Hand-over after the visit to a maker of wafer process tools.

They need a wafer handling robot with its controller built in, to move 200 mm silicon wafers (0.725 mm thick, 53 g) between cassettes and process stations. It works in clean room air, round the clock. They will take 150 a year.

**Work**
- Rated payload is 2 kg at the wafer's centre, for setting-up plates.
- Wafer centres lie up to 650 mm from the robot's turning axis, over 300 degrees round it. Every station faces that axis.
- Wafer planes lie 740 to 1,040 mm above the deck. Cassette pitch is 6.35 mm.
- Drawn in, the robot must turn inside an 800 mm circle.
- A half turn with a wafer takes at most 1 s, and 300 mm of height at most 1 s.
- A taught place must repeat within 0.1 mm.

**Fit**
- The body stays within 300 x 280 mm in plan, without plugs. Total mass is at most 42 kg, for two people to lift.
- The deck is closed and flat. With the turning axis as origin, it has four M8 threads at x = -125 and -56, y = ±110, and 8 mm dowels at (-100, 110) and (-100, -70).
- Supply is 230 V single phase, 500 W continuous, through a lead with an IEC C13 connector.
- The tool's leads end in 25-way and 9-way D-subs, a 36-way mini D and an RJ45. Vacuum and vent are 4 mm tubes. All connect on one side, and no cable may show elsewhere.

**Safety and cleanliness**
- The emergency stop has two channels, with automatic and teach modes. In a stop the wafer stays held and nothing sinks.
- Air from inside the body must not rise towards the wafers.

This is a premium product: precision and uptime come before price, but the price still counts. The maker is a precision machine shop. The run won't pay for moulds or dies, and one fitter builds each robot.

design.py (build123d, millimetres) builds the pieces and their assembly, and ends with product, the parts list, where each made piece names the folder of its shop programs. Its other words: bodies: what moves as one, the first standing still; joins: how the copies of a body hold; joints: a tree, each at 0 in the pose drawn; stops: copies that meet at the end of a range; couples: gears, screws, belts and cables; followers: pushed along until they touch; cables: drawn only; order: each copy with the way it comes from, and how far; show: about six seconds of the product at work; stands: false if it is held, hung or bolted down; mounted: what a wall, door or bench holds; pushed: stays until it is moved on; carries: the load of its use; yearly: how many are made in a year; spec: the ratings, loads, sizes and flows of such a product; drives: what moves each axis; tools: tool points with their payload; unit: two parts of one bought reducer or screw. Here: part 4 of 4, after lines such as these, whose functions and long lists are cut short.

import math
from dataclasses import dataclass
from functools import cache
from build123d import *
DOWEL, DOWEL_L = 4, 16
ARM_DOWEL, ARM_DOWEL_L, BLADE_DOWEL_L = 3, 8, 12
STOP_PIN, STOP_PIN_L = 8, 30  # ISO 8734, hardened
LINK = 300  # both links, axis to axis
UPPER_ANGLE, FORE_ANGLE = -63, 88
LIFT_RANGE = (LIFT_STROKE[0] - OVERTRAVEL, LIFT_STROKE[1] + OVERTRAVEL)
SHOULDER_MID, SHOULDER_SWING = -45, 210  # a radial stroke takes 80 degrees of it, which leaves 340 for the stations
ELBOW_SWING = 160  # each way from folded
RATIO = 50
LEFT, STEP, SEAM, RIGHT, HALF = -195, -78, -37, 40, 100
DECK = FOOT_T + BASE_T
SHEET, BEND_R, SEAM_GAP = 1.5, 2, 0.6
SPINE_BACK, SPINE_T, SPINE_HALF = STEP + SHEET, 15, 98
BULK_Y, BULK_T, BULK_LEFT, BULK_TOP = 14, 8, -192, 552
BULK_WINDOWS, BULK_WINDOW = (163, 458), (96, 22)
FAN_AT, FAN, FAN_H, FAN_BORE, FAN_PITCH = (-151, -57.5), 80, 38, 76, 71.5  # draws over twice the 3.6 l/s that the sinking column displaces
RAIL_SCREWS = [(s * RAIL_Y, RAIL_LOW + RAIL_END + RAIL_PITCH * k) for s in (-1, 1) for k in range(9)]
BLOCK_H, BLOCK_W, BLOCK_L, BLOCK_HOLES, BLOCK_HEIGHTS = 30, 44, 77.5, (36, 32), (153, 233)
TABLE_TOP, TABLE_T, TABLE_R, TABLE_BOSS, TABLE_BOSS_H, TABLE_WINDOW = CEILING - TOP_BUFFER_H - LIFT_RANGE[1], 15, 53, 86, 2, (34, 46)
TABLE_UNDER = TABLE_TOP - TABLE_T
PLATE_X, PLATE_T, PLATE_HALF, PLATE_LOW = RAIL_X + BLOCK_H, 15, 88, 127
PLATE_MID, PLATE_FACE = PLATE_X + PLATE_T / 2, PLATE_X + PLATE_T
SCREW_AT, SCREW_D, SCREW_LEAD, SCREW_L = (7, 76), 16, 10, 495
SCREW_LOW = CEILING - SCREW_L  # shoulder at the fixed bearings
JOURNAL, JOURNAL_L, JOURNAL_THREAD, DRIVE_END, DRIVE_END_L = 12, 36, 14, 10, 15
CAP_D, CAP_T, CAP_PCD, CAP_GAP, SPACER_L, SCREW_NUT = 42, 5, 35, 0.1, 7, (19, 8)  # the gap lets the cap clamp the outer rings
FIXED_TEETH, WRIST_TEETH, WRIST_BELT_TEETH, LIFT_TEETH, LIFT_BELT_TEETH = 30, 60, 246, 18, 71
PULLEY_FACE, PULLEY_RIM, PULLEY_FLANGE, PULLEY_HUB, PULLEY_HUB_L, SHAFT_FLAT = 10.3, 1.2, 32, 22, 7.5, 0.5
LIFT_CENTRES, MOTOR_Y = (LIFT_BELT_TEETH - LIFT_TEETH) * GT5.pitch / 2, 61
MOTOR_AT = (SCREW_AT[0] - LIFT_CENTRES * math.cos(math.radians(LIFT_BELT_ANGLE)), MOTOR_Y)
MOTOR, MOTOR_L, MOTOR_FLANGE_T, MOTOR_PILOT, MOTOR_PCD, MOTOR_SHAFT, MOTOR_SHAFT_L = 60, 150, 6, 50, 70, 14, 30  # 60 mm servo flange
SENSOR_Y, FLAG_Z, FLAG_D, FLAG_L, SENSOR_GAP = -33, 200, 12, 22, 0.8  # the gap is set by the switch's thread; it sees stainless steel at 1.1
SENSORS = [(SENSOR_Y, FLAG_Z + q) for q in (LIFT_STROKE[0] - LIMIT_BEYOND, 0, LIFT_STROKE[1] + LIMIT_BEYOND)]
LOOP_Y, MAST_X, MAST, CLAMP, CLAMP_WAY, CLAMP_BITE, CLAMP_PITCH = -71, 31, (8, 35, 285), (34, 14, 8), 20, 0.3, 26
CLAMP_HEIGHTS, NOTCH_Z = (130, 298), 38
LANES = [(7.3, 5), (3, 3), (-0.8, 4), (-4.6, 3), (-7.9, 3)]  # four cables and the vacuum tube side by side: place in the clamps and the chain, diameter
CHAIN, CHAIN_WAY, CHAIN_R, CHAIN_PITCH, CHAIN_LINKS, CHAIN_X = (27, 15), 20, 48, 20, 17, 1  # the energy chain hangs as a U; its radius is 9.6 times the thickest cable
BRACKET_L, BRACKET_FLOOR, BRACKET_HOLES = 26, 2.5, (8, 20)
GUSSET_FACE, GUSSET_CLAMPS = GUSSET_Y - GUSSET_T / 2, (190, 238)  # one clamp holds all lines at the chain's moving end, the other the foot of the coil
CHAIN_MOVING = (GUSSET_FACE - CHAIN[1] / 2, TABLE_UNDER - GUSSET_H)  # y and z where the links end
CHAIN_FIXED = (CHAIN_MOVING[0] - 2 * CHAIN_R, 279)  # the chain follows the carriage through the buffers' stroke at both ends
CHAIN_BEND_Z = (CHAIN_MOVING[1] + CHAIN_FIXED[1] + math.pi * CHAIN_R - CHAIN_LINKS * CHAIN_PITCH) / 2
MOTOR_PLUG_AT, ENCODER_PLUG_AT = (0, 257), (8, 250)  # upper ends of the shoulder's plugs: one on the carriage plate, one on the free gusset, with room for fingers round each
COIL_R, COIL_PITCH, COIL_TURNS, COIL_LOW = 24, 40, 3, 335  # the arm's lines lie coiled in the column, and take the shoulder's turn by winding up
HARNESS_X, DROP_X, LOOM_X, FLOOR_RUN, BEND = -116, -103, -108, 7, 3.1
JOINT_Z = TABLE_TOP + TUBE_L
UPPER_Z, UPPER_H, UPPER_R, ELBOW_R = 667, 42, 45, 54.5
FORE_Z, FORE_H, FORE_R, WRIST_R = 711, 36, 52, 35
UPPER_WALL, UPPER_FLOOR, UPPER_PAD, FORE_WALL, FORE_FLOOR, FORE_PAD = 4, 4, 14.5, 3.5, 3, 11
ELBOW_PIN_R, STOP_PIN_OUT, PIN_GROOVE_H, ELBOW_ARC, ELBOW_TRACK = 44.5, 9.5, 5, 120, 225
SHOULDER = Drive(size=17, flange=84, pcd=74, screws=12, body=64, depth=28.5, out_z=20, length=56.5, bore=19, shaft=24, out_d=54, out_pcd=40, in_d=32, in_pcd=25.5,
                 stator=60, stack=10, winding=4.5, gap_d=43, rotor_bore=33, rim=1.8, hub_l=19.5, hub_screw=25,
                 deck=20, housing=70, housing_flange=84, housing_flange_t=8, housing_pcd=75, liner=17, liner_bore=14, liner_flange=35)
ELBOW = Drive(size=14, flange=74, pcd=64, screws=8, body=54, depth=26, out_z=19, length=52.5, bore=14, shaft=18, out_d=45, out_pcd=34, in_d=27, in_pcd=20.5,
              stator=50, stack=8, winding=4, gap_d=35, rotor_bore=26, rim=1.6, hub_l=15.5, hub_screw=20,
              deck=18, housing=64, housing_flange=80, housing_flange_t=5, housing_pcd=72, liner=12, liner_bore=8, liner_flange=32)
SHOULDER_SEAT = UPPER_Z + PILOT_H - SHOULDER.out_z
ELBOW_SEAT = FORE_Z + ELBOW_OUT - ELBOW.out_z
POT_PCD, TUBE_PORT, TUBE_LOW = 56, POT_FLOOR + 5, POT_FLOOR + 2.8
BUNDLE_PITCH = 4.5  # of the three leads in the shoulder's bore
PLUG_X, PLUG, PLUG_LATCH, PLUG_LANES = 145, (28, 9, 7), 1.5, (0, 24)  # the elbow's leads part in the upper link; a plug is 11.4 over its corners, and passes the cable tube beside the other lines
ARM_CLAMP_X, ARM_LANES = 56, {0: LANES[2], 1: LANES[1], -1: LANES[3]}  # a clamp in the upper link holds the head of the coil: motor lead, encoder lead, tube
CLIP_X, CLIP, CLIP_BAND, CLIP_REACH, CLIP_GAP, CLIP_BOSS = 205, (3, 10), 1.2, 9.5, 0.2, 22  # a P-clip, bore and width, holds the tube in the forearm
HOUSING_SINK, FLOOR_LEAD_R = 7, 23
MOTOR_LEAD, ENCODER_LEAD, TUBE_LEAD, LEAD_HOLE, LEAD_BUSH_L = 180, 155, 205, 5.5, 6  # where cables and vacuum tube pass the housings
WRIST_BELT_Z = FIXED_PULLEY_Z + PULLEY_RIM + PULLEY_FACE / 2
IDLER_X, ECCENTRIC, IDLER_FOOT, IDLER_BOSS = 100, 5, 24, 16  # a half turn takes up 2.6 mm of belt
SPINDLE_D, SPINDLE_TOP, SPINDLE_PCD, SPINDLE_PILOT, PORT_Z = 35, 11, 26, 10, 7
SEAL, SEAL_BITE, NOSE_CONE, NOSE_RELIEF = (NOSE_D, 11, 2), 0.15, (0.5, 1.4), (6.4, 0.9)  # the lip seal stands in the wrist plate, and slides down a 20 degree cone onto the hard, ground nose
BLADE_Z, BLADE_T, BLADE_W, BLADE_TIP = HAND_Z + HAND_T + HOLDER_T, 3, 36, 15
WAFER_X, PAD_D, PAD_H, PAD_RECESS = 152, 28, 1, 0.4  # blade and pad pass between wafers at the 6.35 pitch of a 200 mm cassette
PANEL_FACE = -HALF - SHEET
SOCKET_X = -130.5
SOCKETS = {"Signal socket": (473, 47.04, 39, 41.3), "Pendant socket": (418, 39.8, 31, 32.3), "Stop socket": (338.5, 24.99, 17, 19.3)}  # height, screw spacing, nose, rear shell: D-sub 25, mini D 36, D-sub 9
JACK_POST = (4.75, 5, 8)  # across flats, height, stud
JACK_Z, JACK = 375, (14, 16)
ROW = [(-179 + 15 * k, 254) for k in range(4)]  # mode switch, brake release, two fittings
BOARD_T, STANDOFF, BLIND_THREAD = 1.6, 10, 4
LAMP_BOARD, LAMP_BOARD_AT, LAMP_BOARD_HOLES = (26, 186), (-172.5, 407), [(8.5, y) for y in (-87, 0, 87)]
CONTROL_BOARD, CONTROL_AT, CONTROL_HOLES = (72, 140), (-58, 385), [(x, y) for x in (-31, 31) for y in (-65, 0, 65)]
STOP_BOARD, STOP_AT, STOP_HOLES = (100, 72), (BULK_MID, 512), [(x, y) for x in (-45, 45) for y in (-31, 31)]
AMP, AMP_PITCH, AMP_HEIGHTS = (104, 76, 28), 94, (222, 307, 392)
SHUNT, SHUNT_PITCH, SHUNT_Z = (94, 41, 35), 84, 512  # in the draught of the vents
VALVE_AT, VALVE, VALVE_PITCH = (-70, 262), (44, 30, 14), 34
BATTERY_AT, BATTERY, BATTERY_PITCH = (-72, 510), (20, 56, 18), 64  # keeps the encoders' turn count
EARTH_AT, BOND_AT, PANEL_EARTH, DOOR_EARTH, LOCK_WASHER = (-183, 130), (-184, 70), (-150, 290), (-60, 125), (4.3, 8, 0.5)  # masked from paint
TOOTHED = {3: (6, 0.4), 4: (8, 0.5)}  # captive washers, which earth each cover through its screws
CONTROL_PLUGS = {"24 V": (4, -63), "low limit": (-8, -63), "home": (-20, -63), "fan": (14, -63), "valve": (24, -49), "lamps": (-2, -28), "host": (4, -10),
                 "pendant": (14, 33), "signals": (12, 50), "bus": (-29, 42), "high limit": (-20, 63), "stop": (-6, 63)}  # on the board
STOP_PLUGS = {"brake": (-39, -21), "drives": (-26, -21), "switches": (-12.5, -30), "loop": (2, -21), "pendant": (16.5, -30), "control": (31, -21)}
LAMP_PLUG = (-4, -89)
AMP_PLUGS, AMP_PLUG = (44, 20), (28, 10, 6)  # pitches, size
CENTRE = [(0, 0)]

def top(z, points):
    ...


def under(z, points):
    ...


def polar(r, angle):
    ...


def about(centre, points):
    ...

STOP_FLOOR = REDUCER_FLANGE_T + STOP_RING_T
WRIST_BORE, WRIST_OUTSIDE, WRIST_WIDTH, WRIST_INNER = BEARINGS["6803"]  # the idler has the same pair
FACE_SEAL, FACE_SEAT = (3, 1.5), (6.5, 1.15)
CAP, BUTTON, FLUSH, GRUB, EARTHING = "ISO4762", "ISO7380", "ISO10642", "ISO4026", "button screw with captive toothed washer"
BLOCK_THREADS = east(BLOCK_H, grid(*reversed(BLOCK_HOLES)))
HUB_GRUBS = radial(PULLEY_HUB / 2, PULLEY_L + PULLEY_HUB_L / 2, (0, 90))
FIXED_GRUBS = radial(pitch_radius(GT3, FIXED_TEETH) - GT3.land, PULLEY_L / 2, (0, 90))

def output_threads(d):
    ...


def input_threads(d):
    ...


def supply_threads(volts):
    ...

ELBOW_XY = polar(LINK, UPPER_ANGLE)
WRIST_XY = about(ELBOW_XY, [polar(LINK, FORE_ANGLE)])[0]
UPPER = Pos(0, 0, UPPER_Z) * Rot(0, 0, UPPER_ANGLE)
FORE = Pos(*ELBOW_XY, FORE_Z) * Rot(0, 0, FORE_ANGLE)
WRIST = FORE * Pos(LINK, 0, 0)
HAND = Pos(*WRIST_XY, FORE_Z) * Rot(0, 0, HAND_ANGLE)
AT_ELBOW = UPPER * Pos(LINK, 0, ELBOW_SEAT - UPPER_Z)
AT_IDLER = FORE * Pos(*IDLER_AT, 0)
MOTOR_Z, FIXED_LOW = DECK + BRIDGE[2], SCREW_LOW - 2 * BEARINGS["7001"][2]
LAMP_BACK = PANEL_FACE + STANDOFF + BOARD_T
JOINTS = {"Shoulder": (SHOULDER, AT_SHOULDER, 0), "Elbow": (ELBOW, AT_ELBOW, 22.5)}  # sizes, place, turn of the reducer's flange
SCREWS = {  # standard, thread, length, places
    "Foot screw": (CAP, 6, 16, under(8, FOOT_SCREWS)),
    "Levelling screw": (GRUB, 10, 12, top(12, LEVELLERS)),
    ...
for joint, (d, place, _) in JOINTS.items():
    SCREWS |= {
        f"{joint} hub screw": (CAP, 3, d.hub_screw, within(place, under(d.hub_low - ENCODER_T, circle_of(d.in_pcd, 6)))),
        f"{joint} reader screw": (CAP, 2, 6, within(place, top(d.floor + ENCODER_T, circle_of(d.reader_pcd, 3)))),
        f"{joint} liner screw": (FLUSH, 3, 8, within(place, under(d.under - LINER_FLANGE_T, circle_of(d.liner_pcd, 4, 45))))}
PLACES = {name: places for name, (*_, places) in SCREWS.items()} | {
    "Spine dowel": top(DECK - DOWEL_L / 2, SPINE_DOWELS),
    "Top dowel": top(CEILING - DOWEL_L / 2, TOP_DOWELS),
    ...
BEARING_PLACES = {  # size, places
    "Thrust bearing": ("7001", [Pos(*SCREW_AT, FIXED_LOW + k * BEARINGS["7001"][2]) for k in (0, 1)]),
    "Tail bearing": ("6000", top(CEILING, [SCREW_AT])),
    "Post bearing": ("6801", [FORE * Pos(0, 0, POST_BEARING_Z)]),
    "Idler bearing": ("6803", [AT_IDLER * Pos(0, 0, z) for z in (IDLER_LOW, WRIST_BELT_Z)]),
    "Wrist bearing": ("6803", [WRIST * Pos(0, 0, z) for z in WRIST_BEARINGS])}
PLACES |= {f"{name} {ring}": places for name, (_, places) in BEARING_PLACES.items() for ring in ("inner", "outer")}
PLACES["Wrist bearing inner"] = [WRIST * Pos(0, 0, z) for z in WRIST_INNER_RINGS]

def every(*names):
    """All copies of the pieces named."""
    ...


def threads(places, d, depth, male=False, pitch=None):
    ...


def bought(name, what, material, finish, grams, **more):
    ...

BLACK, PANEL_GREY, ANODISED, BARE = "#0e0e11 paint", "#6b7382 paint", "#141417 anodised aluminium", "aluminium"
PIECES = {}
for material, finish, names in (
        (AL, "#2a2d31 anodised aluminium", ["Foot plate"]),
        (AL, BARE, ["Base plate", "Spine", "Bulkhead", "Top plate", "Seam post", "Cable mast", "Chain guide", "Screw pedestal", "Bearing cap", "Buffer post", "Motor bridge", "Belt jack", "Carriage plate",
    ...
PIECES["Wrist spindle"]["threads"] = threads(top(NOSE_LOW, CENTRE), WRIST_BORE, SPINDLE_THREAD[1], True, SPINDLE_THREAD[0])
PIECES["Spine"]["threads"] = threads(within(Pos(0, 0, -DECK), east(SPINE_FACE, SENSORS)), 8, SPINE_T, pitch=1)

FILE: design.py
# Cap screws are A2-70; those that carry a reducer's torque are black, class 12.9. Screws and nuts on the column, the arm and the lift's shafts are set with thread lock.
PIECES |= {name: {"bought": f"{kind} M{d}x{length}", "finish": "stainless steel" if kind == CAP and not name.endswith(("flange screw", "link screw")) else "blackened steel"}
           for name, (kind, d, length, _) in SCREWS.items()}
for name, (kind, d, length, _) in SCREWS.items():
    if kind == EARTHING:
        PIECES[name] |= {"material": "steel", "grams": {3: 0.6, 4: 1.3}[d], "threads": threads(top(0, CENTRE), d, length - TOOTHED[d][1], True)}
PIECES |= {f"{name} {ring}": {"bought": f"BEARING {size}"} for name, (size, _) in BEARING_PLACES.items() for ring in ("inner", "outer") if size != "7001"}
for what, names in ((f"ISO2338 {DOWEL}x{DOWEL_L}", ["Spine dowel", "Top dowel", "Table dowel"]), (f"ISO2338 {ARM_DOWEL}x{ARM_DOWEL_L}", ["Shoulder dowel", "Elbow dowel", "Wrist dowel"]),
                    (f"ISO2338 {ARM_DOWEL}x{BLADE_DOWEL_L}", ["Blade dowel"]), ("CLINCH M3", ["Panel clinch nut", "Lid clinch nut", "Door clinch nut"]), ("CLINCH M4", ["Tower clinch nut"]),
                    ("STUD M4x10", ["Earth stud"]), ("ISO4032 M4", ["Earth nut"]), ("ISO4032 M3", ["Socket nut", "Inlet nut"]), ("ISO4035 M8x1", ["Sensor nut"]),
                    ("ISO7089 M3", ["Wrist plate washer"]), ("ORING {}x{}".format(*FACE_SEAL), ["Duct seal"])):
    PIECES |= {name: {"bought": what} for name in names}

RAIL_SET, SCREW_SET = "linear guide size 20: profile rail 530 long with two blocks of 17.8 kN", "ball screw 16 x 10 with flanged nut, ends machined, 495 of thread, 10.8 kN"
LIFT_SERVO, THRUST = "servo motor 48 V 400 W, 60 mm flange, 1.27 N m, 24 V brake, absolute encoder with battery backup", "angular contact bearing 7001, 12 x 28 x 8"
FAN_UNIT, STANDOFF_UNIT = "axial fan 80 x 80 x 38, 24 V 7 W, 200 Pa", "hexagon standoff M3 x 10, stud 6"
PLUG_UNIT = "keyed in-line plug and socket 9 x 7, 4 poles of 13 A or 8 signal poles, self-adhesive base"
bush_thread = threads(top(7, CENTRE), 6, 7 + SHEET, True, 0.75)
standoff_threads = threads(top(0, CENTRE), 3, 6, True) + threads(top(STANDOFF, CENTRE), 3, 6)
for entry in (
        bought("Rail", RAIL_SET, "bearing steel", "ground steel", 1171),
        bought("Rail block", RAIL_SET, "bearing steel", "ground steel", 300, threads=threads(BLOCK_THREADS, 5, 6)),
        bought("Ball screw", SCREW_SET, "bearing steel", "bright steel", 762, threads=threads(under(-JOURNAL_L, CENTRE), JOURNAL, JOURNAL_THREAD, True, 1)),
        bought("Ball nut", SCREW_SET, "bearing steel", "grey steel", 241),
        bought("Thrust bearing inner", THRUST, "bearing steel", "bright steel", 7),
        bought("Thrust bearing outer", THRUST, "bearing steel", "bright steel", 15),
        bought("Elbow stop pin", f"hardened dowel pin {STOP_PIN} m6 x {STOP_PIN_L}, steel, ISO 8734", "hardened steel, 60 HRC", "blackened steel", 11.8),
        bought("Circlip", "external circlip DIN 471, 10 x 1", "spring steel", "blackened steel", 0.4, flexible=True),
        bought("Lift motor", LIFT_SERVO, "aluminium", "black paint", 1600),
        bought("Lift motor shaft", LIFT_SERVO, "steel", "bright steel", 84),
        bought("Motor pulley", "timing pulley 5GT, 18 teeth, 9 mm belt, bore 14, no flanges", "aluminium 6061", BARE, 17, threads=threads(HUB_GRUBS, 4, (PULLEY_HUB - MOTOR_SHAFT) / 2)),
        bought("Screw pulley", "timing pulley 5GT, 18 teeth, 9 mm belt, bore 10", "aluminium 6061", BARE, 24, threads=threads(HUB_GRUBS, 4, (PULLEY_HUB - DRIVE_END) / 2)),
        bought("Fixed pulley", "timing pulley 3GT, backlash-free, 30 teeth, 9 mm belt, bore 12, no hub", "aluminium 6061", BARE, 17, threads=threads(FIXED_GRUBS, 4, 7.9)),
        bought("Wrist pulley", "timing pulley 3GT, backlash-free, 60 teeth, 9 mm belt, bore 32, one flange, four bolt holes", "aluminium 6061", BARE, 45),
        bought("Lift belt", "timing belt 5GT, glass cord, 9 wide, endless, 355 long, 71 teeth", "rubber", "black rubber", 13, flexible=True),
        bought("Wrist belt", "timing belt 3GT, glass cord, 9 wide, endless, 738 long, 246 teeth", "rubber", "black rubber", 17, flexible=True),
        bought("Buffer", "polyurethane buffer 20 x 30, 90 Shore A, stud M6 x 10", "polyurethane rubber", "#c98a2b plastic", 16, threads=threads(top(0, CENTRE), 6, 10, True)),
        bought("Top buffer", "polyurethane buffer 20 x 15, 80 Shore A, stud M6 x 10", "polyurethane rubber", "#c98a2b plastic", 10, threads=threads(top(0, CENTRE), 6, 10, True)),
        bought("Chain bracket", "end bracket of energy chain 27 x 15, radius 48; the pair comes with 17 links of 20", "PA6", "black plastic", 5),
        bought("Lift sensor", "inductive proximity switch M8 x 1, 24 V, 2 mm", "stainless steel", "stainless steel", 12, threads=threads(top(0, CENTRE), 8, 30, True, 1)),
        bought("Screw nut", "ball screw lock nut M12 x 1, 19 square x 8, with set screw and brass pad", "steel", "blackened steel", 15, threads=threads(top(SCREW_NUT[1], CENTRE), JOURNAL, SCREW_NUT[1], pitch=1)),
        bought("Lock nut", "precision lock nut M17 x 1, 24 x 4.5", "stainless steel", "stainless steel", 7, threads=threads(top(4.5, CENTRE), WRIST_BORE, 4.5, pitch=1)),
        bought("Wrist seal", "rotary shaft lip seal {} x {} x {}, FKM, fitted with vacuum grease".format(*SEAL), "FKM rubber", "black rubber", 0.3),
        bought("Push in fitting", "push-in pneumatic fitting M3, 3 mm tube, straight", "brass", "nickel", 1.5, threads=threads(top(0, CENTRE), 3, 3, True)),
        bought("Shoulder plug", PLUG_UNIT, "PA6", "white plastic", 3),
        bought("Elbow plug", PLUG_UNIT, "PA6", "white plastic", 3),
        bought("Tube clip", "nylon P-clip for 3 mm, band 10 x 1.2, M4", "PA6", "black plastic", 0.5, flexible=True),
        bought("Motor supply", "enclosed power supply 48 V 600 W, 12.5 A, 31 A peak for 5 s, 218 x 105 x 63.5", "aluminium", BARE, 1390, threads=threads(supply_threads(48), 4, 5)),
        bought("Logic supply", "enclosed power supply 24 V 50 W, 2.2 A, 99 x 82 x 30", "aluminium", BARE, 230, threads=threads(supply_threads(24), 3, 4)),
        bought("Servo drive", "servo drive 48 V, 15 A, 30 A peak, two-channel STO, input for reduced speed, dynamic brake, CANopen, BiSS-C, brake output", "aluminium", "#23406e paint", 320),
        bought("Shunt regulator", "shunt regulator with braking resistor for 48 V, cuts in at 53 V, 25 W steady, 700 W peak", "aluminium", BARE, 150),
        bought("Vacuum valve", "solenoid valve 3/2 for vacuum, 24 V 1 W, with pressure switch, push-in ports", "PBT", "light grey plastic", 45),
        bought("Encoder battery", "encoder backup battery, lithium 3.6 V 2.6 Ah, not rechargeable, in a screw-on case", "ABS", "light grey plastic", 30),
        bought("Fan frame", FAN_UNIT, "PBT", "black plastic", 110),
        bought("Fan rotor", FAN_UNIT, "PBT", "dark grey plastic", 60),
        bought("Filter tray", "filter holder for an 80 mm fan", "ABS", "black plastic", 14),
        bought("Filter", "open filter mat G3, 76 round x 10", "felt", "white", 2),
        bought("Earth lug", "ring cable lug M4, 1.5 mm2", "copper", "tin", 1),
        bought("Earth lock washer", "toothed lock washer DIN 6797, M4", "spring steel", "zinc steel", 0.15),
        *[bought(name, "flanged cable bush 4.5 x 5.5 x 6, ribbed", "PA6", "white plastic", 0.07) for name in ("Lead bush", "Shoulder bush")],
        bought("Lamp board standoff", "blind self-clinching standoff M3 x 10", "steel", PANEL_GREY, 0.9, threads=threads(top(STANDOFF, CENTRE), 3, BLIND_THREAD)),
        bought("Stop board standoff", STANDOFF_UNIT, "brass", "nickel", 2, threads=standoff_threads),
        bought("Control board standoff", STANDOFF_UNIT, "brass", "nickel", 2, threads=standoff_threads),
        bought("Signal socket", "D-sub socket 25-way, panel mount", "steel", "#4a4536 paint", 12),
        bought("Pendant socket", "mini D ribbon socket 36-way, panel mount", "steel", "#55566e paint", 10),
        bought("Stop socket", "D-sub socket 9-way, panel mount", "steel", "nickel", 6),
        bought("Jack post", "D-sub jack post, hexagon 4.75 x 5 tapped 4-40, stud M3 x 8", "brass", "nickel", 1, threads=threads(top(0, CENTRE), 3, JACK_POST[2], True)),
        bought("Modular jack", "RJ45 socket, snap-in panel mount", "PA6", "black plastic", 5),
        bought("Toggle switch", "miniature toggle switch 30 V 3 A, sprung to off, bush M6 x 0.75", "brass", "nickel", 5, threads=bush_thread),
        bought("Mode switch", "miniature toggle switch 30 V 3 A, two poles, on-off-on, locking lever, bush M6 x 0.75", "brass", "nickel", 7, threads=bush_thread),
        bought("Switch nut", "knurled dress nut M6 x 0.75, 12 x 4", "brass", "black paint", 2.5, threads=threads(top(4, CENTRE), 6, 4, pitch=0.75)),
        bought("Vacuum fitting", "push-in bulkhead union, 4 mm tube, M8 x 0.75", "brass", "nickel", 7, threads=threads(top(0, CENTRE), 8, 14, True, 0.75)),
        bought("Fitting nut", "panel nut M8 x 0.75, 11 across flats", "brass", "nickel", 1.2, threads=threads(top(2.5, CENTRE), 8, 2.5, pitch=0.75)),
        bought("Mains module", "IEC C14 inlet 250 V 10 A with fuse T 6.3 A, two-pole switch and line filter", "PA6", "black plastic", 75),
        bought("Light pipe", "light pipe 3 x 8, ribbed, press fit", "PC", "#1d3324 plastic", 0.1)):
    PIECES |= entry
for joint, torque, motor, grams in (("Shoulder", 16, 0.5, (708, 200, 92, 125, 58)), ("Elbow", 5.4, 0.25, (513, 142, 55, 75, 33))):
    d = JOINTS[joint][0]
    reducer = f"strain wave reducer, hollow unit {d.size}, {RATIO} to 1, {torque} N m, bore {d.bore}, output with spigot and pin hole"
    frameless = f"frameless torque motor {d.stator} x {d.stack}, bore {d.rotor_bore}, {motor} N m, 48 V"
    encoder = f"inductive absolute encoder kit {d.stator - 3} x {d.bore}, 19 bit, multi-turn with 3.6 V backup, BiSS-C, 5 V"
    for entry in (
            bought(f"{joint} reducer", reducer, "alloy steel", "grey steel", grams[0]),
            bought(f"{joint} output", reducer, "bearing steel", "bright steel", grams[1], threads=threads(output_threads(d), 3, 4.5)),
            bought(f"{joint} wave generator", reducer, "alloy steel", "bright steel", grams[2], threads=threads(input_threads(d), 3, 4.5)),
            bought(f"{joint} stator", frameless, "laminated silicon steel", "copper", grams[3]),
            bought(f"{joint} rotor", frameless, "steel ring with neodymium magnets", "nickel", grams[4]),
            bought(f"{joint} encoder disc", encoder, "FR4", "green", 3),
            bought(f"{joint} encoder reader", encoder, "FR4", "green", 6)):
        PIECES |= entry


def fixed_half(joint):
    return [f"{joint} {part}" for part in ("reducer", "flange screw", "housing", "housing screw", "stator", "encoder reader", "reader screw", "liner screw")]


def spinning_half(joint):
    return [f"{joint} {part}" for part in ("wave generator", "hub", "hub screw", "rotor", "encoder disc")]


UP, DOWN, EAST, WEST, SOUTH, NORTH = [0, 0, 1], [0, 0, -1], [1, 0, 0], [-1, 0, 0], [0, -1, 0], [0, 1, 0]


def put(names, way=UP, travel=60):
    """One step: a piece's name stands for all its copies."""
    return {"put": [c for name in names.split(", ") for c in ([name] if name[-1].isdigit() or name[0] == "@" else every(name))], "from": way, "travel": travel}


def along(name, travel=None):
    """Steps for copies that go in along their own z, one step for each way."""
    ways = {}
    for copy, place in zip(every(name), PLACES[name]):
        ways.setdefault(tuple(round(v, 4) + 0 for v in (place * Pos(0, 0, 1)).position - place.position), []).append(copy)
    return [{"put": names, "from": list(way), "travel": travel or SCREWS[name][2] + 10} for way, names in ways.items()]


def bearing(name, k, way, travel=40):
    return put(f"{name} bearing inner-{k}, {name} bearing outer-{k}", way, travel)


def group(name, *steps):
    return {"group": name, "steps": list(steps)}


def joint_steps(joint, liner):
    """Reducer, rotor and motor housing go onto the piece that is there."""
    gear = [group(f"{joint} gear", put(f"{joint} reducer, {joint} output, {joint} wave generator"),
                  group(f"{joint} shaft", put(f"{joint} hub"), put(f"{joint} rotor", DOWN)), put(f"@{joint} shaft", DOWN), put(f"{joint} encoder disc", DOWN), *along(f"{joint} hub screw")),
            put(f"@{joint} gear", UP, 100), *[put("Stop ring")] * (joint == "Shoulder"), *along(f"{joint} flange screw")]
    motor = [group(f"{joint} motor", put(f"{joint} housing"), put(f"{joint} encoder reader"), *along(f"{joint} reader screw"), put(f"{joint} stator"), *along("Shoulder bush" if joint == "Shoulder" else "Lead bush", 20)),
             put(f"@{joint} motor", DOWN, 130), *along(f"{joint} housing screw", 60 if joint == "Shoulder" else None)]
    return [*(motor + gear if joint == "Shoulder" else gear + motor), put(liner, DOWN, 160), *along(f"{joint} liner screw")]


OPEN_RAIL_SCREWS = [c for c, (_, z) in zip(every("Rail screw"), RAIL_SCREWS) if z > BLOCK_HEIGHTS[1] + BLOCK_L]  # the blocks are pushed up for the others
ORDER = [
    put("Base plate"), put("Spine dowel"), put("Spine"), *along("Spine screw"),
    put("Rail, Rail block", EAST), put(", ".join(OPEN_RAIL_SCREWS), EAST, 30),
    put(", ".join(c for c in every("Rail screw") if c not in OPEN_RAIL_SCREWS), EAST, 30) | {"aside": {c: [0, 0, 220] for c in every("Rail block")}},
    put("Lift sensor", WEST), *along("Sensor nut", 20),
    *along("Control board standoff", 20), put("Control board", WEST), *along("Control board screw"), put("Vacuum valve", WEST), *along("Valve screw"),
    put("Encoder battery", WEST), *along("Battery screw"),
    group("electronics", put("Bulkhead"), put("Motor supply", NORTH), *along("Motor supply screw"), put("Logic supply", SOUTH), *along("Logic supply screw"), put("Servo drive", SOUTH), *along("Drive screw"),
          put("Shunt regulator", NORTH), *along("Shunt screw"),
          *along("Stop board standoff", 20), put("Stop board", SOUTH), *along("Stop board screw"), put("Earth lock washer-1, Earth lock washer-2", SOUTH), put("Earth lug-1, Earth lug-2", SOUTH), *along("Earth screw")),
    put("@electronics", WEST, 160), *along("Bulkhead foot screw"), *along("Bulkhead edge screw"),
    put("Buffer post"), *along("Buffer post screw"), put("Buffer"),
    group("carriage", put("Carriage plate"), put("Sensor flag", WEST), *along("Flag screw"), put("Shoulder plug-1", EAST),
          group("gusset", put("Gusset-2"), put("Chain bracket-2", SOUTH), *along("Moving bracket screw"), put("Cable clamp-3, Cable clamp-4", SOUTH), *along("Gusset clamp screw")), put("@gusset", EAST),
          group("free gusset", put("Gusset-1"), put("Shoulder plug-2", NORTH)), put("@free gusset", EAST), *along("Gusset back screw"),
          group("table", put("Carriage table"), put("Table dowel", DOWN)), put("@table"), *along("Table screw"), *along("Gusset top screw"),
          put("Column tube"), *along("Column foot screw"),
          group("shoulder", put("Column head"), *joint_steps("Shoulder", "Cable tube")), put("@shoulder"), *along("Column joint screw")),
    put("@carriage", EAST, 150), *along("Block screw"),
    group("screw", put("Screw pedestal"), bearing("Thrust", 1, UP), bearing("Thrust", 2, UP), put("Bearing cap"), *along("Bearing cap screw"), put("Ball screw, Ball nut", UP, 80),
          put("Screw spacer", DOWN), put("Screw nut", DOWN), put("Screw pulley", DOWN), *along("Screw pulley grub")),
    put("@screw", EAST, 120),
    group("lift drive", put("Lift motor, Lift motor shaft"), put("Motor pulley", DOWN), *along("Motor pulley grub"), put("Motor bridge", DOWN), *along("Lift motor screw")),
    group("mast", put("Cable mast"), put("Cable clamp-1, Cable clamp-2", WEST), *along("Fixed clamp screw")), put("@mast", EAST), *along("Mast screw"),
    group("guide", put("Chain guide"), put("Chain bracket-1", NORTH), *along("Fixed bracket screw")), put("@guide", SOUTH), *along("Guide screw"), put("Seam post", UP, 600), *along("Post foot screw"),
    group("top", put("Top plate"), put("Top dowel", DOWN), put("Top buffer", DOWN)), put("@top", UP, 120), *along("Top plate screw"), *along("Post head screw"), bearing("Tail", 1, UP), put("Circlip"),
    {"put": every("Ball nut screw"), "path": [[0, 0, -75], [70, 0, 0]]},
    *along("Pedestal screw"),  # the nut is tightened with the carriage at the top, then the pedestal with it at the bottom: so the screw lines up with the rails
    put("@lift drive", NORTH, 120), {"put": ["Lift belt-1"], "in_place": "threaded"}, {"put": every("Bridge screw"), "path": [[0, 0, 55], [0, 90, 0]]},
    put("Belt jack", WEST), *along("Jack foot screw"), *along("Jack screw"),
    group("foot", put("Foot plate"), *along("Levelling screw"), *along("Support screw")), put("@foot", DOWN), *along("Foot screw"),
    put("Fan frame, Fan rotor", SOUTH, 100), put("Filter tray", SOUTH, 100), *along("Fan screw"), put("Filter", UP, 30),
    group("box", put("Box cover"), put("Panel clinch nut", NORTH, 20), put("Door clinch nut", EAST, 20)), put("@box", WEST, 200),
    group("lid", put("Box lid"), put("Lid clinch nut", EAST, 20)), put("@lid"), *along("Box screw"),
    group("tower", put("Tower cover"), put("Tower clinch nut", WEST, 20), put("Raised panel", EAST), *along("Raised panel screw")), put("@tower", EAST, 120),
    *along("Tower screw"), *along("Front seam screw"), *along("Rear seam screw"),
    group("panel", put("Connector panel"), put("Lamp board standoff, Earth stud-1", SOUTH), put("Earth lock washer-3", NORTH), put("Earth lug-3", NORTH), put("Earth nut-1", NORTH),
          put("Light pipe", SOUTH), put("Lamp board", NORTH), *along("Lamp board screw"),
          put("Signal socket, Pendant socket, Stop socket", SOUTH), put("Socket nut", NORTH), *along("Jack post", 20), put("Modular jack", SOUTH), put("Vacuum fitting", SOUTH), put("Fitting nut", NORTH),
          put("Mode switch, Toggle switch", NORTH), put("Switch nut", SOUTH), put("Mains module", SOUTH, 80), *along("Inlet screw"), put("Inlet nut", NORTH)),
    put("@panel", SOUTH, 80), *along("Panel screw"), put("Rating plate", SOUTH),  # the panel's leads are now plugged in through the open hatch
    group("door", put("Service door"), put("Earth stud-2", WEST), put("Earth lock washer-4", EAST), put("Earth lug-4", EAST), put("Earth nut-2", EAST)), put("@door", WEST), *along("Door screw"),
    put("Gap ring", UP, 100), put("Top cover", UP, 100), *along("Top cover screw"),
    group("upper arm", put("Upper link"), put("Shoulder dowel", DOWN), put("Elbow stop pin"), put("Elbow plug"), *joint_steps("Elbow", "Elbow post"), put("Elbow pot", DOWN), *along("Pot screw")),
    put("Stop buffer"), put("@upper arm"), *along("Upper link screw"), put("Cable clamp-5"), *along("Arm clamp screw"), put("Elbow lid"), put("Upper lid"), *along("Upper lid screw"),
    group("forearm", put("Fore link"), put("Elbow dowel", DOWN), bearing("Post", 1, DOWN), group("spindle", put("Wrist spindle"), put("Push in fitting", [*polar(-1, FORE_ANGLE), 0])), put("@spindle"), *along("Spindle screw")),
    put("Elbow buffer"), put("@forearm"), *along("Fore link screw"), put("Fixed pulley"), *along("Fixed pulley grub"), *along("Key hole plug"),
    group("wrist", put("Wrist hub"), put("Wrist dowel"), bearing("Wrist", 1, DOWN), put("Wrist spacer"), bearing("Wrist", 2, UP), put("Wrist pulley", DOWN), *along("Wrist pulley screw")), put("@wrist"), put("Lock nut"),
    group("idler", put("Eccentric pin"), bearing("Idler", 1, UP), bearing("Idler", 2, UP)), put("@idler"), {"put": ["Wrist belt-1"], "in_place": "threaded"}, *along("Idler screw"),
    put("Tube clip"), *along("Tube clip screw"), put("Fore lid"), *along("Fore lid screw"),
    group("wrist plate", put("Wrist plate"), put("Wrist seal", DOWN), *along("Duct plug")), put("@wrist plate"), put("Wrist plate washer"), *along("Wrist plate screw"), *along("Tilt screw"),
    group("holder", put("Blade holder"), put("Blade dowel"), put("Duct seal-1", DOWN), put("Duct seal-2")), put("@holder"),
    group("paddle", put("Blade"), put("Blade strip"), put("Vacuum pad")), put("@paddle"), put("Blade clamp"), *along("Blade rear screw"), *along("Blade front screw")]


def on(body, *points, place=Location(), radius=None):
    return [(body, (place * Pos(*p)).position, radius) for p in points]


def cable(d, colour, way):
    """From the corners of its way, each rounded to its own radius or to a little over three diameters."""
    through = [(*way[0][:2], way[1][1] - way[0][1])]
    for (_, a, _), (body, b, radius), (_, c, _) in zip(way, way[1:], way[2:]):
        into, out = (b - a).normalized(), (c - b).normalized()
        leg = (radius or BEND * d) * math.tan(math.radians(into.get_angle(out)) / 2)
        ends = [(body, b - into * leg, into), (body, b + out * leg, out)] if leg > 0.2 else [(body, b, out)]
        through += [end for end in ends if (end[1] - through[-1][1]).length > 0.1]
    through.append((*way[-1][:2], way[-1][1] - way[-2][1]))
    return {"d": d, "finish": f"{colour} rubber", "through": [[body, [round(v, 2) for v in at], [round(v, 3) for v in ahead.normalized()]] for body, at, ahead in through]}


def fixed(d, colour, *points):
    return cable(d, colour, on("frame", *points))


def control(name, out=LOOM_X):
    """The last two corners of a cable that is plugged into the control board."""
    y, z = CONTROL_AT[0] - CONTROL_PLUGS[name][0], CONTROL_AT[1] + CONTROL_PLUGS[name][1]
    return [(out, y, z), (SPINE_BACK - STANDOFF - BOARD_T - 1, y, z)]


def stop(name, out):
    x, z = about(STOP_AT, [STOP_PLUGS[name]])[0]
    return [(x, out, z), (x, BULK_Y - STANDOFF - BOARD_T - 1, z)]


def amp(k, row, x, out, rise=0):
    """The first two corners of a cable that leaves drive k: 48 V and motor in row -1, STO and battery in row 0, bus and encoder in row 1."""
    z = AMP_HEIGHTS[k] + row * AMP_PLUGS[1] + rise
    return [(x, BULK_Y - AMP[2] - AMP_PLUG[2], z), (x, out, z)]


def chained(d, colour, row, x, out):
    """From each drive to the next."""
    return [fixed(d, colour, *amp(k + 1, row, x, out, -2.5), *amp(k, row, x, out, 2.5)[::-1]) for k in (1, 0)]


def riser(name, z):
    """A corner plumb above or under a plug of the control board."""
    return (*control(name)[0][:2], z)


def in_chain(x):
    low = CHAIN_BEND_Z - CHAIN_R
    return on("frame", (x, *CHAIN_FIXED)) + on("frame", (x, CHAIN_FIXED[0], low), radius=CHAIN_R) + on("column", (x, CHAIN_MOVING[0], low), radius=CHAIN_R) + on("column", (x, *CHAIN_MOVING))


def harness(start, k):
    """Through the spine's notch, up the mast, over into the energy chain, and through that to the carriage."""
    (place, d), crown = LANES[k], CHAIN_FIXED[1] + BRACKET_L + 50 - 6 * k
    lane, x, up, drop = LOOP_Y + place, CHAIN_X - place, MAST_X - (MAST[0] + d) / 2, max(DROP_X, start[-1][0])
    way = [*start, (drop, lane, 90), (drop, lane, NOTCH_Z), (up, lane, NOTCH_Z), (up, lane, DECK + MAST[2]), (up + 3, lane, crown), (x, CHAIN_FIXED[0], crown)]
    return on("frame", *way) + in_chain(x)

def clamped(k, until):
    """From the chain's end to the gusset's face, and up that under the clamps."""
    (place, d), (y, z) = LANES[k], CHAIN_MOVING
    return on("column", (CHAIN_X - place, y, z + BRACKET_L - 5), *[(CHAIN_X - place, GUSSET_FACE - d / 2, h) for h in (GUSSET_CLAMPS[0] - CLAMP[1] / 2 - 3, until)])


def to_plug(k):
    """From the first clamp into plug k on the carriage."""
    straight = (11, 8)[k]
    return clamped(k, GUSSET_CLAMPS[0] + CLAMP[1] / 2 + straight) + on("column", *[(PLUG[0] + x, 0, PLUG[2] / 2) for x in (straight, 0)], place=PLACES["Shoulder plug"][k])


def through_table(x, y, rise=15):
    return on("column", (x, y, TABLE_UNDER - 2), (x, y, TABLE_TOP + rise))


def to_coil(k, rise):
    """Through both clamps and the table's window."""
    return clamped(k, GUSSET_CLAMPS[1] + CLAMP[1] / 2 + 2) + through_table(CHAIN_X - LANES[k][0], WINDOW_LANE, rise)


def coil(start):
    turns = [(*polar(COIL_R * math.sqrt(2), start + 90 * k), COIL_LOW + COIL_PITCH * k / 4) for k in range(4 * COIL_TURNS + 2)]
    return on("column", turns[0]) + on("column", *turns[1:-1], radius=COIL_R) + on("column", turns[-1])


def from_amp(k, row, out):
    return [*amp(k, row, HARNESS_X, out), (HARNESS_X, out, 150)]


def motor_core(r, y, rise):
    """One of the shoulder motor's three, which bend in the room between housing and head."""
    z = SHOULDER_SEAT + SHOULDER.in_z + 2 + rise
    start = [(PLATE_FACE + PLUG[2] / 2 + 41.5 - r, MOTOR_PLUG_AT[0] + y, h) for h in (MOTOR_PLUG_AT[1], TABLE_TOP + 15)]
    return on("column", *start, (-r, y, COIL_LOW), (-r, y, z), (3 - SHOULDER.stator / 2, y, z))


def through_shoulder(k, lane):
    """From the coil through the cable tube, under the upper link's clamp, and down to its floor."""
    y, (place, d) = k * BUNDLE_PITCH, ARM_LANES[k]
    held = [(ARM_CLAMP_X + x, place, UPPER_PAD + d / 2) for x in (-11, 13)]
    low = on("column", *[(*BUNDLE[k], SHOULDER_SEAT + SHOULDER.under - drop) for drop in (70, 15)])
    return low + on("upper arm", (0, y, 8), (0, y, 25), (22, y, 25), *held, (120, lane, FLOOR_RUN), place=UPPER)


def plugged(k, *stations):
    """Along the upper link's floor, in line with plug k."""
    return on("upper arm", *[(x, PLUG_LANES[k], FLOOR_RUN) for x in stations], place=UPPER)


def into_pot(angle, z, end):
    height = UPPER_Z + FLOOR_RUN - ELBOW_SEAT
    return on("upper arm", *[(*polar(r, angle), h) for r, h in ((70, height), (44, height), (44, z), (end, z))], place=AT_ELBOW)


SENSOR_END, TERMINALS, VALVE_X = PLATE_X - FLAG_L - SENSOR_GAP - 30, {48: (39, 439), 24: (-3, 142.5)}, SPINE_BACK - VALVE[2] / 2
VALVE_PORTS = [(VALVE_X, VALVE_AT[0] + y, VALVE_AT[1] - VALVE[1] / 2 - 6) for y in (12, 0, -12)]  # vacuum, vent, blade
INLET_BACK, SOCKET_BACK, LOW_WINDOW, HIGH_WINDOW = PANEL_FACE + 50, PANEL_FACE + 12, *BULK_WINDOWS
MOTOR_SOCKET = (MOTOR_AT[0] - MOTOR / 2 - 6, MOTOR_Y - 12)
LAMP_LEAD, BATTERY_X = (LAMP_BOARD_AT[0] + LAMP_PLUG[0], LAMP_BACK - BOARD_T - 2.5), SPINE_BACK - BATTERY[2] / 2
FAN_LEAD, EARTH, WINDOW_LANE = (FAN_AT[0] + FAN / 2, FAN_AT[1] - 31, DECK + FAN_H - 8), "green-yellow", TABLE_WINDOW[1] / 2 - 3
BUNDLE = {k: tuple((UPPER * Pos(0, k * BUNDLE_PITCH, 0)).position)[:2] for k in (-1, 0, 1)}

# Supplies. Mains, 230 V 3.3 A: inlet with fuse, switch and filter, to both supplies.
#   Earth: from the inlet to its own screw in the bulkhead and to the panel's stud; from a second screw to the door's stud. The other covers are bonded by toothed washers.
#   48 V 12.5 A, 31 A for 5 s: motor supply, by flat twin 2.5 mm2 to the three drives (15 A, 30 A peak) in a chain, and to the shunt regulator. All axes together take 8 A at their ratings, 20 A at peak.
#   24 V 2.2 A: logic supply, to the control board's 2 A fuse; from there to the stop board, the drives' logic and the brake (with the bus), fan, valve and sensors; 1.2 A is used.
#   5 V 1 A and 3.3 V 0.3 A: made on the control board, for it and the lamp board. The drives feed the encoders with 5 V.
#   3.6 V: encoder battery, through the drives to all three encoders, which count turns while the mains are off.
# Lift motor (11 A rated, 17 A at peak force): lowest drive, 4 x 1.5 mm2, 8 mm. Its encoder: the same drive, 3 mm. Its 24 V brake: that drive's brake output, through both stop relays, 3 mm.
# Shoulder motor (5.5 A, 11 A): middle drive, 3 x 0.75 mm2, 5 mm; encoder 3 mm. Elbow motor (3.4 A, 7 A): top drive, 3 x 0.5 mm2, 4 mm; encoder 3 mm. All four run in the energy chain, clamped at both its ends.
#   The shoulder's pair ends in 13 A plugs on the carriage. The elbow's pair runs on in one piece, through coil and cable tube, to its plugs in the upper link.
# Low limit, home and high limit switches: control board, 3 mm each. Fan: its 24 V. Valve with pressure switch: its transistor and an input.
# Stop circuit: two channels, each to a force-guided relay on the stop board. Each runs through the stop button (9-way socket), the mode switch, and the pendant's stop button (36-way socket).
#   In automatic mode it also runs through the guard's switch (9-way socket); in teach mode through the pendant's enabling switch instead, and the drives hold their reduced speed.
#   With no pendant plugged in, a force-guided relay bridges its stop button and cuts off teach mode, so that the robot runs by itself.
#   Reset: a button outside the guard (9-way socket), or in teach mode the pendant's key. It acts when it is let go, so that a stuck one starts nothing.
#   Either channel's relay takes one STO input from every drive and the 24 V from the brake. Without STO the drives short their motors' windings, which brakes the arm. The controller reads the state.
# Panel switches: mode, and brake release, which works only in a stop and lets the column sink against its shorted motor: stop board. Lamps, host, pendant and signal sockets: control board.
CABLES = [
    fixed(5, "grey", (-175, INLET_BACK, 226), (-175, -35, 226), (-177, -35, HIGH_WINDOW), (-177, TERMINALS[48][0], HIGH_WINDOW), (-177, *TERMINALS[48])),
    fixed(5, "grey", (-152, INLET_BACK, 214), (-152, -35, 214), (-152, -35, LOW_WINDOW), (-152, TERMINALS[24][0], LOW_WINDOW), (-152, *TERMINALS[24])),
    fixed(3, EARTH, (-168, INLET_BACK, 212), (-168, -41, 212), (EARTH_AT[0], -41, 190), (EARTH_AT[0], -41, 160), (EARTH_AT[0], BULK_Y - 3, 160), (EARTH_AT[0], BULK_Y - 3, EARTH_AT[1] + 15)),
    fixed(3, EARTH, (-160, INLET_BACK, 230), (-160, -42, 230), (-160, -42, 250), (-156, -60, 265), (PANEL_EARTH[0], 3 - HALF, 265), (PANEL_EARTH[0], 3 - HALF, PANEL_EARTH[1] - 15)),
    fixed(3, EARTH, (BOND_AT[0], BULK_Y - 3, BOND_AT[1] + 15), (BOND_AT[0], BULK_Y - 3, 102), (BOND_AT[0], -85, 102), (BOND_AT[0], -85, 160),  # with slack to take the door off
          (LEFT + 3, DOOR_EARTH[0], 160), (LEFT + 3, DOOR_EARTH[0], DOOR_EARTH[1] + 15)),
    fixed(5, "red", *amp(2, -1, -146, -37, 2.5), (-146, -37, HIGH_WINDOW), (-146, TERMINALS[48][0], HIGH_WINDOW), (-146, *TERMINALS[48])),
    *chained(5, "red", -1, -146, -37),
    fixed(4, "red", *amp(2, -1, -167, -37), (-167, -37, HIGH_WINDOW), (-167, TERMINALS[48][0], HIGH_WINDOW), (-167, TERMINALS[48][0], SHUNT_Z - SHUNT[1] / 2)),
    fixed(4, "orange", (LOOM_X, *TERMINALS[24]), (LOOM_X, TERMINALS[24][0], 156), riser("24 V", 156), *control("24 V")),
    fixed(3, "violet", *amp(2, 1, -154, -30, 2.5), (-138, *control("bus")[0][1:]), control("bus")[1]),
    *chained(3, "violet", 1, -154, -30),
    fixed(3, "yellow", *amp(2, 0, -161, -30, 2.5), *stop("drives", -30)),
    *chained(3, "yellow", 0, -161, -30),
    *[fixed(1.2, colour, *amp(2, 0, side - 122, -27, 2.5), (side - 122, -36, 420), (side - 122, -60, 470 - side), *[(BATTERY_X + side, BATTERY_AT[0], z) for z in (470 - side, BATTERY_AT[1] - BATTERY[1] / 2)])
      for colour, side in (("red", 1), ("black", -1))],
    *chained(2, "red", 0, -101, -27),
    fixed(8, "orange", *amp(0, -1, -124, -46), (MOTOR_SOCKET[0], -46, LOW_WINDOW - 4), (*MOTOR_SOCKET, LOW_WINDOW - 4)),
    fixed(3, "grey", *amp(0, 1, -123, -30), (-134, -30, 226), (-134, -30, 200), (MOTOR_SOCKET[0] + 3, -25, LOW_WINDOW + 6), (MOTOR_SOCKET[0] + 3, MOTOR_SOCKET[1], LOW_WINDOW + 6)),
    fixed(3, "black", *stop("brake", -12)[::-1], (-184, -12, 470), (-184, -12, 180), (MOTOR_SOCKET[0] - 3, -12, LOW_WINDOW + 6), (MOTOR_SOCKET[0] - 3, MOTOR_SOCKET[1], LOW_WINDOW + 6)),
    *[fixed(3, "black", (SENSOR_END, y, z), (LOOM_X + 8, y, z), riser(name, z + rise), *control(name)) for name, rise, (y, z) in zip(("low limit", "home", "high limit"), (26, 26, -20), SENSORS)],
    *[fixed(1.5, colour, *[(x, y + side, z) for x, y, z in (FAN_LEAD, (DROP_X, *FAN_LEAD[1:]), (DROP_X, FAN_LEAD[1], 120), riser("fan", 170), *control("fan"))]) for colour, side in (("red", 1), ("black", -1))],
    fixed(3, "black", (VALVE_X, VALVE_AT[0], VALVE_AT[1] + 31), (VALVE_X, VALVE_AT[0], 304), riser("valve", 304), *control("valve")),
    *[fixed(d, "white", (x, SOCKET_BACK + 0.5, z), (x, -68, z), (x, -68, 445), *[(a + side, b, c) for a, b, c in stop("switches", -60)]) for (x, z), d, side in zip(ROW, (4, 2.5), (-3, 3))],
    fixed(3, "grey", (*LAMP_LEAD, LAMP_BOARD_AT[1] + LAMP_PLUG[1]), (*LAMP_LEAD, 300), (LAMP_LEAD[0] + 5, control("lamps")[0][1], 300), *control("lamps", LAMP_LEAD[0] + 5)),
    fixed(3, "blue", (SOCKET_X, PANEL_FACE + 24, JACK_Z), *control("host", SOCKET_X)),
    fixed(4, "grey", (SOCKET_X, SOCKET_BACK, SOCKETS["Pendant socket"][0]), *control("pendant", SOCKET_X)),
    fixed(4, "yellow", (SOCKET_X, SOCKET_BACK, SOCKETS["Pendant socket"][0] + 10), (SOCKET_X, -76, SOCKETS["Pendant socket"][0] + 10), (-118, -76, 452), *stop("pendant", -76)),
    fixed(5, "grey", (SOCKET_X, SOCKET_BACK, SOCKETS["Signal socket"][0]), (SOCKET_X, control("signals")[0][1], SOCKETS["Signal socket"][0]), *control("signals", SOCKET_X)),
    fixed(4, "yellow", (SOCKET_X, SOCKET_BACK, SOCKETS["Stop socket"][0]), (SOCKET_X, -76, SOCKETS["Stop socket"][0]), (-146, -76, 360), (-146, -76, 440), *stop("loop", -45)),
    fixed(3, "grey", *control("stop", -114)[::-1], (-114, -26, 470), *stop("control", -18)),
    fixed(4, "blue", (ROW[2][0], PANEL_FACE + 14, ROW[2][1]), (ROW[2][0], -67, ROW[2][1]), (-122, -67, ROW[2][1]), (-122, -67, 222), (-106, -67, 222), (*VALVE_PORTS[0][:2], 222), VALVE_PORTS[0]),
    fixed(4, "white", (ROW[3][0], PANEL_FACE + 14, ROW[3][1]), (ROW[3][0], -73, ROW[3][1]), (-126, -78, 212), (-106, -78, 212), (*VALVE_PORTS[1][:2], 212), VALVE_PORTS[1]),
    cable(CHAIN[1], "black", in_chain(CHAIN_X)),
    cable(5, "orange", harness(from_amp(1, -1, -37), 0) + to_plug(0)),
    cable(3, "grey", harness(from_amp(1, 1, -42), 1) + to_plug(1)),
    *[cable(1.6, "orange", motor_core(*core)) for core in ((40, -0.9, -0.5), (40, 0.9, -0.5), (41.5, 0, 1))],
    cable(3, "grey", on("column", *[(x, 0, PLUG[2] / 2) for x in (0, -2)], place=PLACES["Shoulder plug"][1]) + through_table(ENCODER_PLUG_AT[0], -WINDOW_LANE, 5)
          + on("column", (-35, -5, COIL_LOW - 12), (-35, 0, COIL_LOW + 10), (-35, 0, 490), *[(-FLOOR_LEAD_R, 0, z) for z in (JOINT_Z, SHOULDER_SEAT + SHOULDER.floor)])),
    cable(4, "orange", harness(from_amp(2, -1, -46.5), 2) + to_coil(2, 25) + coil(210) + through_shoulder(0, PLUG_LANES[0]) + plugged(0, PLUG_X)),
    cable(4, "orange", plugged(0, PLUG_X + PLUG[0], LINK - 49) + on("upper arm", *[(-r, 0, ELBOW.in_z + 2) for r in (36, 23)], place=AT_ELBOW)),
    cable(3, "grey", harness(from_amp(2, 1, -51), 3) + to_coil(3, 25) + coil(330) + through_shoulder(1, PLUG_LANES[1]) + plugged(1, PLUG_X)),
    cable(3, "grey", plugged(1, PLUG_X + PLUG[0], PLUG_X + PLUG[0] + 12) + into_pot(ENCODER_LEAD, ELBOW.floor + 3.5, 22)),
    cable(3, "blue", harness([VALVE_PORTS[2], (*VALVE_PORTS[2][:2], 150)], 4) + to_coil(4, 10) + coil(90)
          + through_shoulder(-1, -PLUG_LANES[1]) + into_pot(TUBE_LEAD, TUBE_PORT, 23)
          + on("upper arm", *[(*polar(r, TUBE_LEAD), z) for r, z in ((17.5, TUBE_LOW), (-1.8, TUBE_LOW), (-1.8, ELBOW.floor))], place=AT_ELBOW)
          + on("forearm", (0, 0, 15), (0, 0, 31), (IDLER_X, -6, 31), (160, -3, 31), *[(CLIP_X + x, 0, FORE_PAD + CLIP_BAND + CLIP[0] / 2) for x in (-12, 12)],
               (245, 0, PORT_Z), (LINK - SPINDLE_D / 2 - 8, 0, PORT_Z), place=FORE))]


def joined(name, other, how):
    return [[copy, other + "-1", how] for copy in every(name)]


def hinge(name, on, moves, xy, z, **more):
    return {"name": name, "type": "hinge", "on": on, "moves": moves, "at": [*xy, z], "axis": UP, **more}


FOLDED = 180 - (FORE_ANGLE - UPPER_ANGLE)


def reach(elbow, seconds, **more):
    """The blade runs along its own line when the shoulder turns back half of what the elbow turns."""
    return {"move": {"elbow": elbow, "shoulder": more.pop("turn", 0) - elbow / 2, **more}, "seconds": seconds}


product = {
    "name": "Wafer transfer robot",
    "yearly": 150,
    "pieces": PIECES,
    "bodies": {
        "frame": ["Base plate-1"],
        "lift rotor": every("Lift motor shaft", "Motor pulley", "Motor pulley grub"),
        "screw": every("Ball screw", "Thrust bearing inner", "Tail bearing inner", "Screw spacer", "Screw nut", "Screw pulley", "Screw pulley grub", "Circlip"),
        "column": ["Chain bracket-2", "Cable clamp-3", "Cable clamp-4",
                   *every("Carriage plate", "Carriage table", "Gusset", "Rail block", "Ball nut", "Sensor flag", "Table dowel", "Block screw", "Table screw", "Gusset top screw", "Gusset back screw",
                          "Flag screw", "Moving bracket screw", "Gusset clamp screw", "Ball nut screw", "Column tube", "Column foot screw", "Column head", "Column joint screw", "Stop ring",
                          "Cable tube", "Shoulder plug", "Shoulder bush", *fixed_half("Shoulder"))],
        "stop buffer": every("Stop buffer"),
        "shoulder rotor": every(*spinning_half("Shoulder")),
        "upper arm": every("Upper link", "Shoulder output", "Upper link screw", "Upper lid", "Elbow lid", "Upper lid screw", "Elbow plug", "Shoulder dowel", "Elbow stop pin", "Elbow post", "Elbow pot", "Pot screw",
                           "Lead bush", "Fixed pulley", "Fixed pulley grub", "Post bearing inner", "Arm clamp screw", *fixed_half("Elbow")) + ["Cable clamp-5"],
        "elbow rotor": every(*spinning_half("Elbow")),
        "forearm": every("Fore link", "Elbow output", "Elbow dowel", "Key hole plug", "Fore link screw", "Fore lid", "Fore lid screw", "Post bearing outer", "Eccentric pin", "Idler bearing inner", "Idler screw",
                         "Wrist spindle", "Wrist spacer", "Spindle screw", "Push in fitting", "Wrist bearing inner", "Lock nut", "Tube clip", "Tube clip screw", "Wrist belt"),
        "elbow buffer": every("Elbow buffer"),
        "idler": every("Idler bearing outer"),
        "hand": every("Wrist hub", "Wrist bearing outer", "Wrist pulley", "Wrist pulley screw", "Wrist plate", "Wrist seal", "Wrist plate washer", "Wrist plate screw", "Wrist dowel", "Tilt screw", "Duct plug",
                      "Blade holder", "Blade dowel", "Duct seal", "Blade", "Blade strip", "Vacuum pad", "Blade clamp", "Blade rear screw", "Blade front screw")},
    "joins": [
        *joined("Spine dowel", "Base plate", "press"), *joined("Top dowel", "Top plate", "press"), *joined("Table dowel", "Carriage table", "press"),
        *joined("Shoulder dowel", "Upper link", "press"), *joined("Elbow dowel", "Fore link", "press"), *joined("Wrist dowel", "Wrist hub", "press"), *joined("Blade dowel", "Blade holder", "press"),
        *joined("Elbow stop pin", "Upper link", "press"), *joined("Door clinch nut", "Box cover", "press"), *joined("Filter", "Filter tray", "rests"),
        *joined("Panel clinch nut", "Box cover", "press"), *joined("Lid clinch nut", "Box lid", "press"), *joined("Tower clinch nut", "Tower cover", "press"),
        *joined("Lamp board standoff", "Connector panel", "press"), ["Earth stud-1", "Connector panel-1", "press"], ["Earth stud-2", "Service door-1", "press"],
        *joined("Lead bush", "Elbow housing", "press"), *joined("Light pipe", "Connector panel", "press"), *joined("Modular jack", "Connector panel", "snap"),
        *joined("Rating plate", "Box cover", "glue"), *joined("Elbow plug", "Upper link", "glue"), *joined("Shoulder bush", "Shoulder housing", "press"),
        ["Shoulder plug-1", "Carriage plate-1", "glue"], ["Shoulder plug-2", "Gusset-1", "glue"],
        *[join for joint in JOINTS for join in joined(f"{joint} stator", f"{joint} housing", "glue") + joined(f"{joint} rotor", f"{joint} hub", "glue")],
        *joined("Post bearing outer", "Fore link", "press"), *joined("Wrist bearing outer", "Wrist hub", "press"), *joined("Idler bearing inner", "Eccentric pin", "press"), *joined("Wrist seal", "Wrist plate", "press"),
        *joined("Post bearing inner", "Elbow post", "glue"),  # weak retaining compound, which lets go when the forearm is drawn off
        *joined("Duct plug", "Wrist plate", "glue"), *joined("Push in fitting", "Wrist spindle", "glue"),  # thread sealant
        *joined("Blade strip", "Blade", "glue"), *joined("Vacuum pad", "Blade", "glue")],
    "joints": [
        {"name": "lift", "type": "slide", "on": "frame", "moves": "column", "at": [0, 0, TABLE_TOP], "axis": UP, "range": list(LIFT_RANGE)},
        hinge("shoulder", "column", "upper arm", (0, 0), UPPER_Z, range=[SHOULDER_MID - UPPER_ANGLE + s * SHOULDER_SWING for s in (-1, 1)]),
        hinge("stop buffer", "column", "stop buffer", (0, 0), SHOULDER_SEAT + STOP_FLOOR, range=[s * SHOULDER_SWING / 2 for s in (-1, 1)]),
        hinge("elbow", "upper arm", "forearm", ELBOW_XY, FORE_Z, range=[FOLDED + s * ELBOW_SWING for s in (-1, 1)]),
        hinge("elbow buffer", "forearm", "elbow buffer", ELBOW_XY, FORE_Z, range=[s * (ELBOW_TRACK - ELBOW_ARC) / 2 for s in (-1, 1)]),
        hinge("wrist", "forearm", "hand", WRIST_XY, FORE_Z + WRIST_BELT_Z, range=[-(FOLDED + s * ELBOW_SWING) / 2 for s in (1, -1)]),
        hinge("ball screw", "frame", "screw", SCREW_AT, SCREW_LOW),
        hinge("lift motor", "frame", "lift rotor", MOTOR_AT, MOTOR_Z),
        hinge("shoulder motor", "column", "shoulder rotor", (0, 0), SHOULDER_SEAT),
        hinge("elbow motor", "upper arm", "elbow rotor", ELBOW_XY, ELBOW_SEAT),
        hinge("idler", "forearm", "idler", tuple(AT_IDLER.position)[:2], FORE_Z + WRIST_BELT_Z)],
    "stops": [{"joint": "lift", "at": LIFT_RANGE[0], "between": ["Carriage plate-1", "Buffer-1"]}, {"joint": "lift", "at": LIFT_RANGE[1], "between": ["Carriage table-1", "Top buffer-1"]}],
    "followers": [{"joint": "stop buffer", "between": ["Stop buffer-1", "Upper link-1"], "pushed": True},
                  {"joint": "elbow buffer", "between": ["Elbow buffer-1", "Elbow stop pin-1"], "pushed": True}],
    "couples": [
        {"follows": "ball screw", "drive": "lift", "ratio": -360 / SCREW_LEAD, "between": ["Ball screw-1", "Ball nut-1"], "unit": True},
        {"follows": "lift motor", "drive": "ball screw", "between": ["Motor pulley-1", "Screw pulley-1"], "belt": "Lift belt-1"},
        {"follows": "shoulder motor", "drive": "shoulder", "ratio": -RATIO, "between": ["Shoulder wave generator-1", "Shoulder output-1"], "unit": True},
        {"follows": "elbow motor", "drive": "elbow", "ratio": -RATIO, "between": ["Elbow wave generator-1", "Elbow output-1"], "unit": True},
        # The fixed pulley stands with the upper arm, so that the forearm sees it turn back by the elbow's angle.
        {"follows": "wrist", "drive": "elbow", "ratio": -FIXED_TEETH / WRIST_TEETH, "between": ["Wrist pulley-1", "Fixed pulley-1"], "belt": "Wrist belt-1"},
        {"follows": "idler", "drive": "wrist", "between": ["Idler bearing outer-1", "Wrist pulley-1"], "belt": "Wrist belt-1", "crossed": True}],
    "drives": [
        {"joint": "lift", "by": ["Lift motor-1", "Lift motor shaft-1"], "rated": 400, "peak": 1100, "speed": 425, "brake": True},
        {"joint": "shoulder", "by": ["Shoulder stator-1", "Shoulder rotor-1"], "rated": 16, "peak": 34, "speed": 240},
        {"joint": "elbow", "by": ["Elbow stator-1", "Elbow rotor-1"], "rated": 5.4, "peak": 18, "speed": 360}],
    # The pad's 30 N of suction holds a 53 g wafer at any speed; the arm's full 2 kg is moved with up to 7 m/s2 along the blade's plane.
    "tools": [{"on": "Vacuum pad-1", "at": list((HAND * Pos(WAFER_X, 0, BLADE_Z + BLADE_T + PAD_H)).position), "payload_kg": 2}],
    "carries": [{"on": ["Vacuum pad-1"], "newtons": 20}],
    "cables": CABLES,
    "order": ORDER,
    "show": [reach(-110, 1.2, lift=0), {"move": {"lift": 10}, "seconds": 0.4}, reach(FOLDED, 1.1), reach(FOLDED, 1.4, turn=-110, lift=240),
             reach(-110, 1.1, turn=-110), {"move": {"lift": 230}, "seconds": 0.4}, reach(0, 1, turn=-110), reach(0, 1.2, lift=0)],
    "stands": False,
    "mounted": ["Foot plate-1"],  # by four M8 bolts and two dowels, which come with the tool's frame
    "spec": {"grams": 37000,
             "volts": 230, "watts": 500,
             "flows": [{"of": "air", "in": list((HAND * Pos(WAFER_X, 0, BLADE_Z + BLADE_T + PAD_RECESS)).position), "out": list((WRIST * Pos(1 - SPINDLE_D / 2, 0, PORT_Z)).position), "bore": 1}]},
}
